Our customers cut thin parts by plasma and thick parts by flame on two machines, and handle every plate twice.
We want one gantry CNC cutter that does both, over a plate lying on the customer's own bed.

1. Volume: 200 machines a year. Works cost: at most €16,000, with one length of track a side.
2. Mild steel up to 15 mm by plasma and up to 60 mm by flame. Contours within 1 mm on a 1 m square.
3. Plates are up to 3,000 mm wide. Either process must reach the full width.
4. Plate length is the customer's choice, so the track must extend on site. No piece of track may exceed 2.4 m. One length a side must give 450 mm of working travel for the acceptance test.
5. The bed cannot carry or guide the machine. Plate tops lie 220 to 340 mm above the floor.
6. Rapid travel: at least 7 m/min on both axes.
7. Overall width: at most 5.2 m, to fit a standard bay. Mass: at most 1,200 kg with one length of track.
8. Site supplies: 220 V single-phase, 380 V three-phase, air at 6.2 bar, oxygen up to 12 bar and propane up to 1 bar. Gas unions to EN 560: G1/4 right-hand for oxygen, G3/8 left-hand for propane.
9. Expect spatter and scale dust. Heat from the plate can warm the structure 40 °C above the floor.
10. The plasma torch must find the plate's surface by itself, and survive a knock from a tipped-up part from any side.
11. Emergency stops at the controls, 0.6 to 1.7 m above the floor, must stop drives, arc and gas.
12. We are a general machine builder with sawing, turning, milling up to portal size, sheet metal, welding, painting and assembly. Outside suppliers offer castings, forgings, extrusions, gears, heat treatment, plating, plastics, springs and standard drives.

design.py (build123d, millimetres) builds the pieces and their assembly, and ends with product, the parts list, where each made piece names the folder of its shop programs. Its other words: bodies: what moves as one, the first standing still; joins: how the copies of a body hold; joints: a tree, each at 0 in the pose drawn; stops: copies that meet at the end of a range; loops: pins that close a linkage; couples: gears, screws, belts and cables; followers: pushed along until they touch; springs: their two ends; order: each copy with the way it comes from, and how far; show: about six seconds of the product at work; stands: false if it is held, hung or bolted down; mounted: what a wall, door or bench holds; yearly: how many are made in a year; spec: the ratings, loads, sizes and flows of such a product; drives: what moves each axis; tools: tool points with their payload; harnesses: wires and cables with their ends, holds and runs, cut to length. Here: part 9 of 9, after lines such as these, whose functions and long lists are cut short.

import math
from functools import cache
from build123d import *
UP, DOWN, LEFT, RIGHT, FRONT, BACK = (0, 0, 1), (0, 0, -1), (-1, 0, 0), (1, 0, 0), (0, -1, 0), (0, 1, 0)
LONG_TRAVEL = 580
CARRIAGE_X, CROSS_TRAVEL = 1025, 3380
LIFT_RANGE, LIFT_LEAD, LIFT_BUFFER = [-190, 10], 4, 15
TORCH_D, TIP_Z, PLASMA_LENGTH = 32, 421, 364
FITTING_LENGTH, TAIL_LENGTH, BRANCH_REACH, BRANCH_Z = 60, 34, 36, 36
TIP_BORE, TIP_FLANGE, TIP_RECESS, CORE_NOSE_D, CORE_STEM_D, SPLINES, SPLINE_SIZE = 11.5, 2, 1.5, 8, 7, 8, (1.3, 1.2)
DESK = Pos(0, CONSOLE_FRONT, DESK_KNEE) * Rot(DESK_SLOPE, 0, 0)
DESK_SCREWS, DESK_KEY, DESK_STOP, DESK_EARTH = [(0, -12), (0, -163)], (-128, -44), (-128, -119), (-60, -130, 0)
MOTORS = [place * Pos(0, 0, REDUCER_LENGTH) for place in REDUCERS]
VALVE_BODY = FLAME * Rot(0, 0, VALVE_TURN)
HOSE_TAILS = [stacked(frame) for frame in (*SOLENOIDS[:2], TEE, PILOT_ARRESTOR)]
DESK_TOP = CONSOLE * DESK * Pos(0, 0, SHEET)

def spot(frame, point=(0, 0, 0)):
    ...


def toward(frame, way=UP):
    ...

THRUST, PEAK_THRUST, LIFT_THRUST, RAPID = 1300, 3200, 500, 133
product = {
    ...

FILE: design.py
    "spec": {
        "size": [4580, 2086, 1452],
        "grams": 1000000,
        "volts": 220,
        "watts": 1400,
        "hot": {"Cutting tip-1": 250, "Pilot burner-1": 250},
        "mates": [
            ["Travel motor case-1", "NEMA 34 motor", spot(MOTORS[0]), list(DOWN)],
            ["Reducer case-1", "NEMA 34 mount", spot(MOTORS[0]), list(UP)],
            ["Drive base-1", "planetary square 90 mount"],
            ["Swing plate-1", "planetary square 90 mount"],
            ["Long pinion-1", "keyed hub 20"],
            ["Cross pinion-1", "keyed hub 20"],
            ["Wheel-1", "housing seat 6205"],
            ["Axle-1", "shaft seat 6205"],
            ["Lift motor seat-1", "NEMA 23 mount"],
            ["Lifter head-1", "housing seat 6001"],
            ["Lift slide-1", "bush seat LM16"],
            ["Pipe inlet-1", "G1/4 male"],
            ["Fuel inlet-1", "G3/8 male"],
            ["Desk plate-1", "22 hole", spot(DESK_TOP, DESK_STOP), toward(DESK)],
        ],
        "work": [
            {"drive": "long travel", "by": "motor", "out": "long travel", "travel": LONG_TRAVEL, "newtons": 600, "rated": 2 * THRUST},
            {"drive": "cross travel", "by": "motor", "out": "cross travel", "travel": CROSS_TRAVEL, "newtons": 200, "rated": THRUST},
            {"drive": "lift", "by": "motor", "out": "lift", "travel": LIFT_RANGE[1] - LIFT_RANGE[0], "newtons": 250, "rated": LIFT_THRUST},
        ],
        "loads": [{"on": "Torch bar-1", "newtons": 100, "way": list(DOWN)}, {"in": "Gas pipe-2", "bar": 15}, {"in": "Valve body-1", "bar": 15}],
        "flows": [
            {"of": gas, "bar": bar, "in": spot(HOSE_TAILS[k], (0, 0, TAIL_LENGTH - 2)), "out": spot(VALVE_BODY, (side * (CORE_NOSE_D - SPLINE_SIZE[0]) / 2, 0, TIP_Z + TIP_RECESS + 1)), "open": {f"needle {k + 1}": 360}, "shut": {f"needle {k + 1}": -360}, "bore": 1}
            for k, (gas, bar, side) in enumerate((("oxygen", 3, -1), ("oxygen", 7, 0), ("propane", 0.5, 1)))
        ],
    },
}
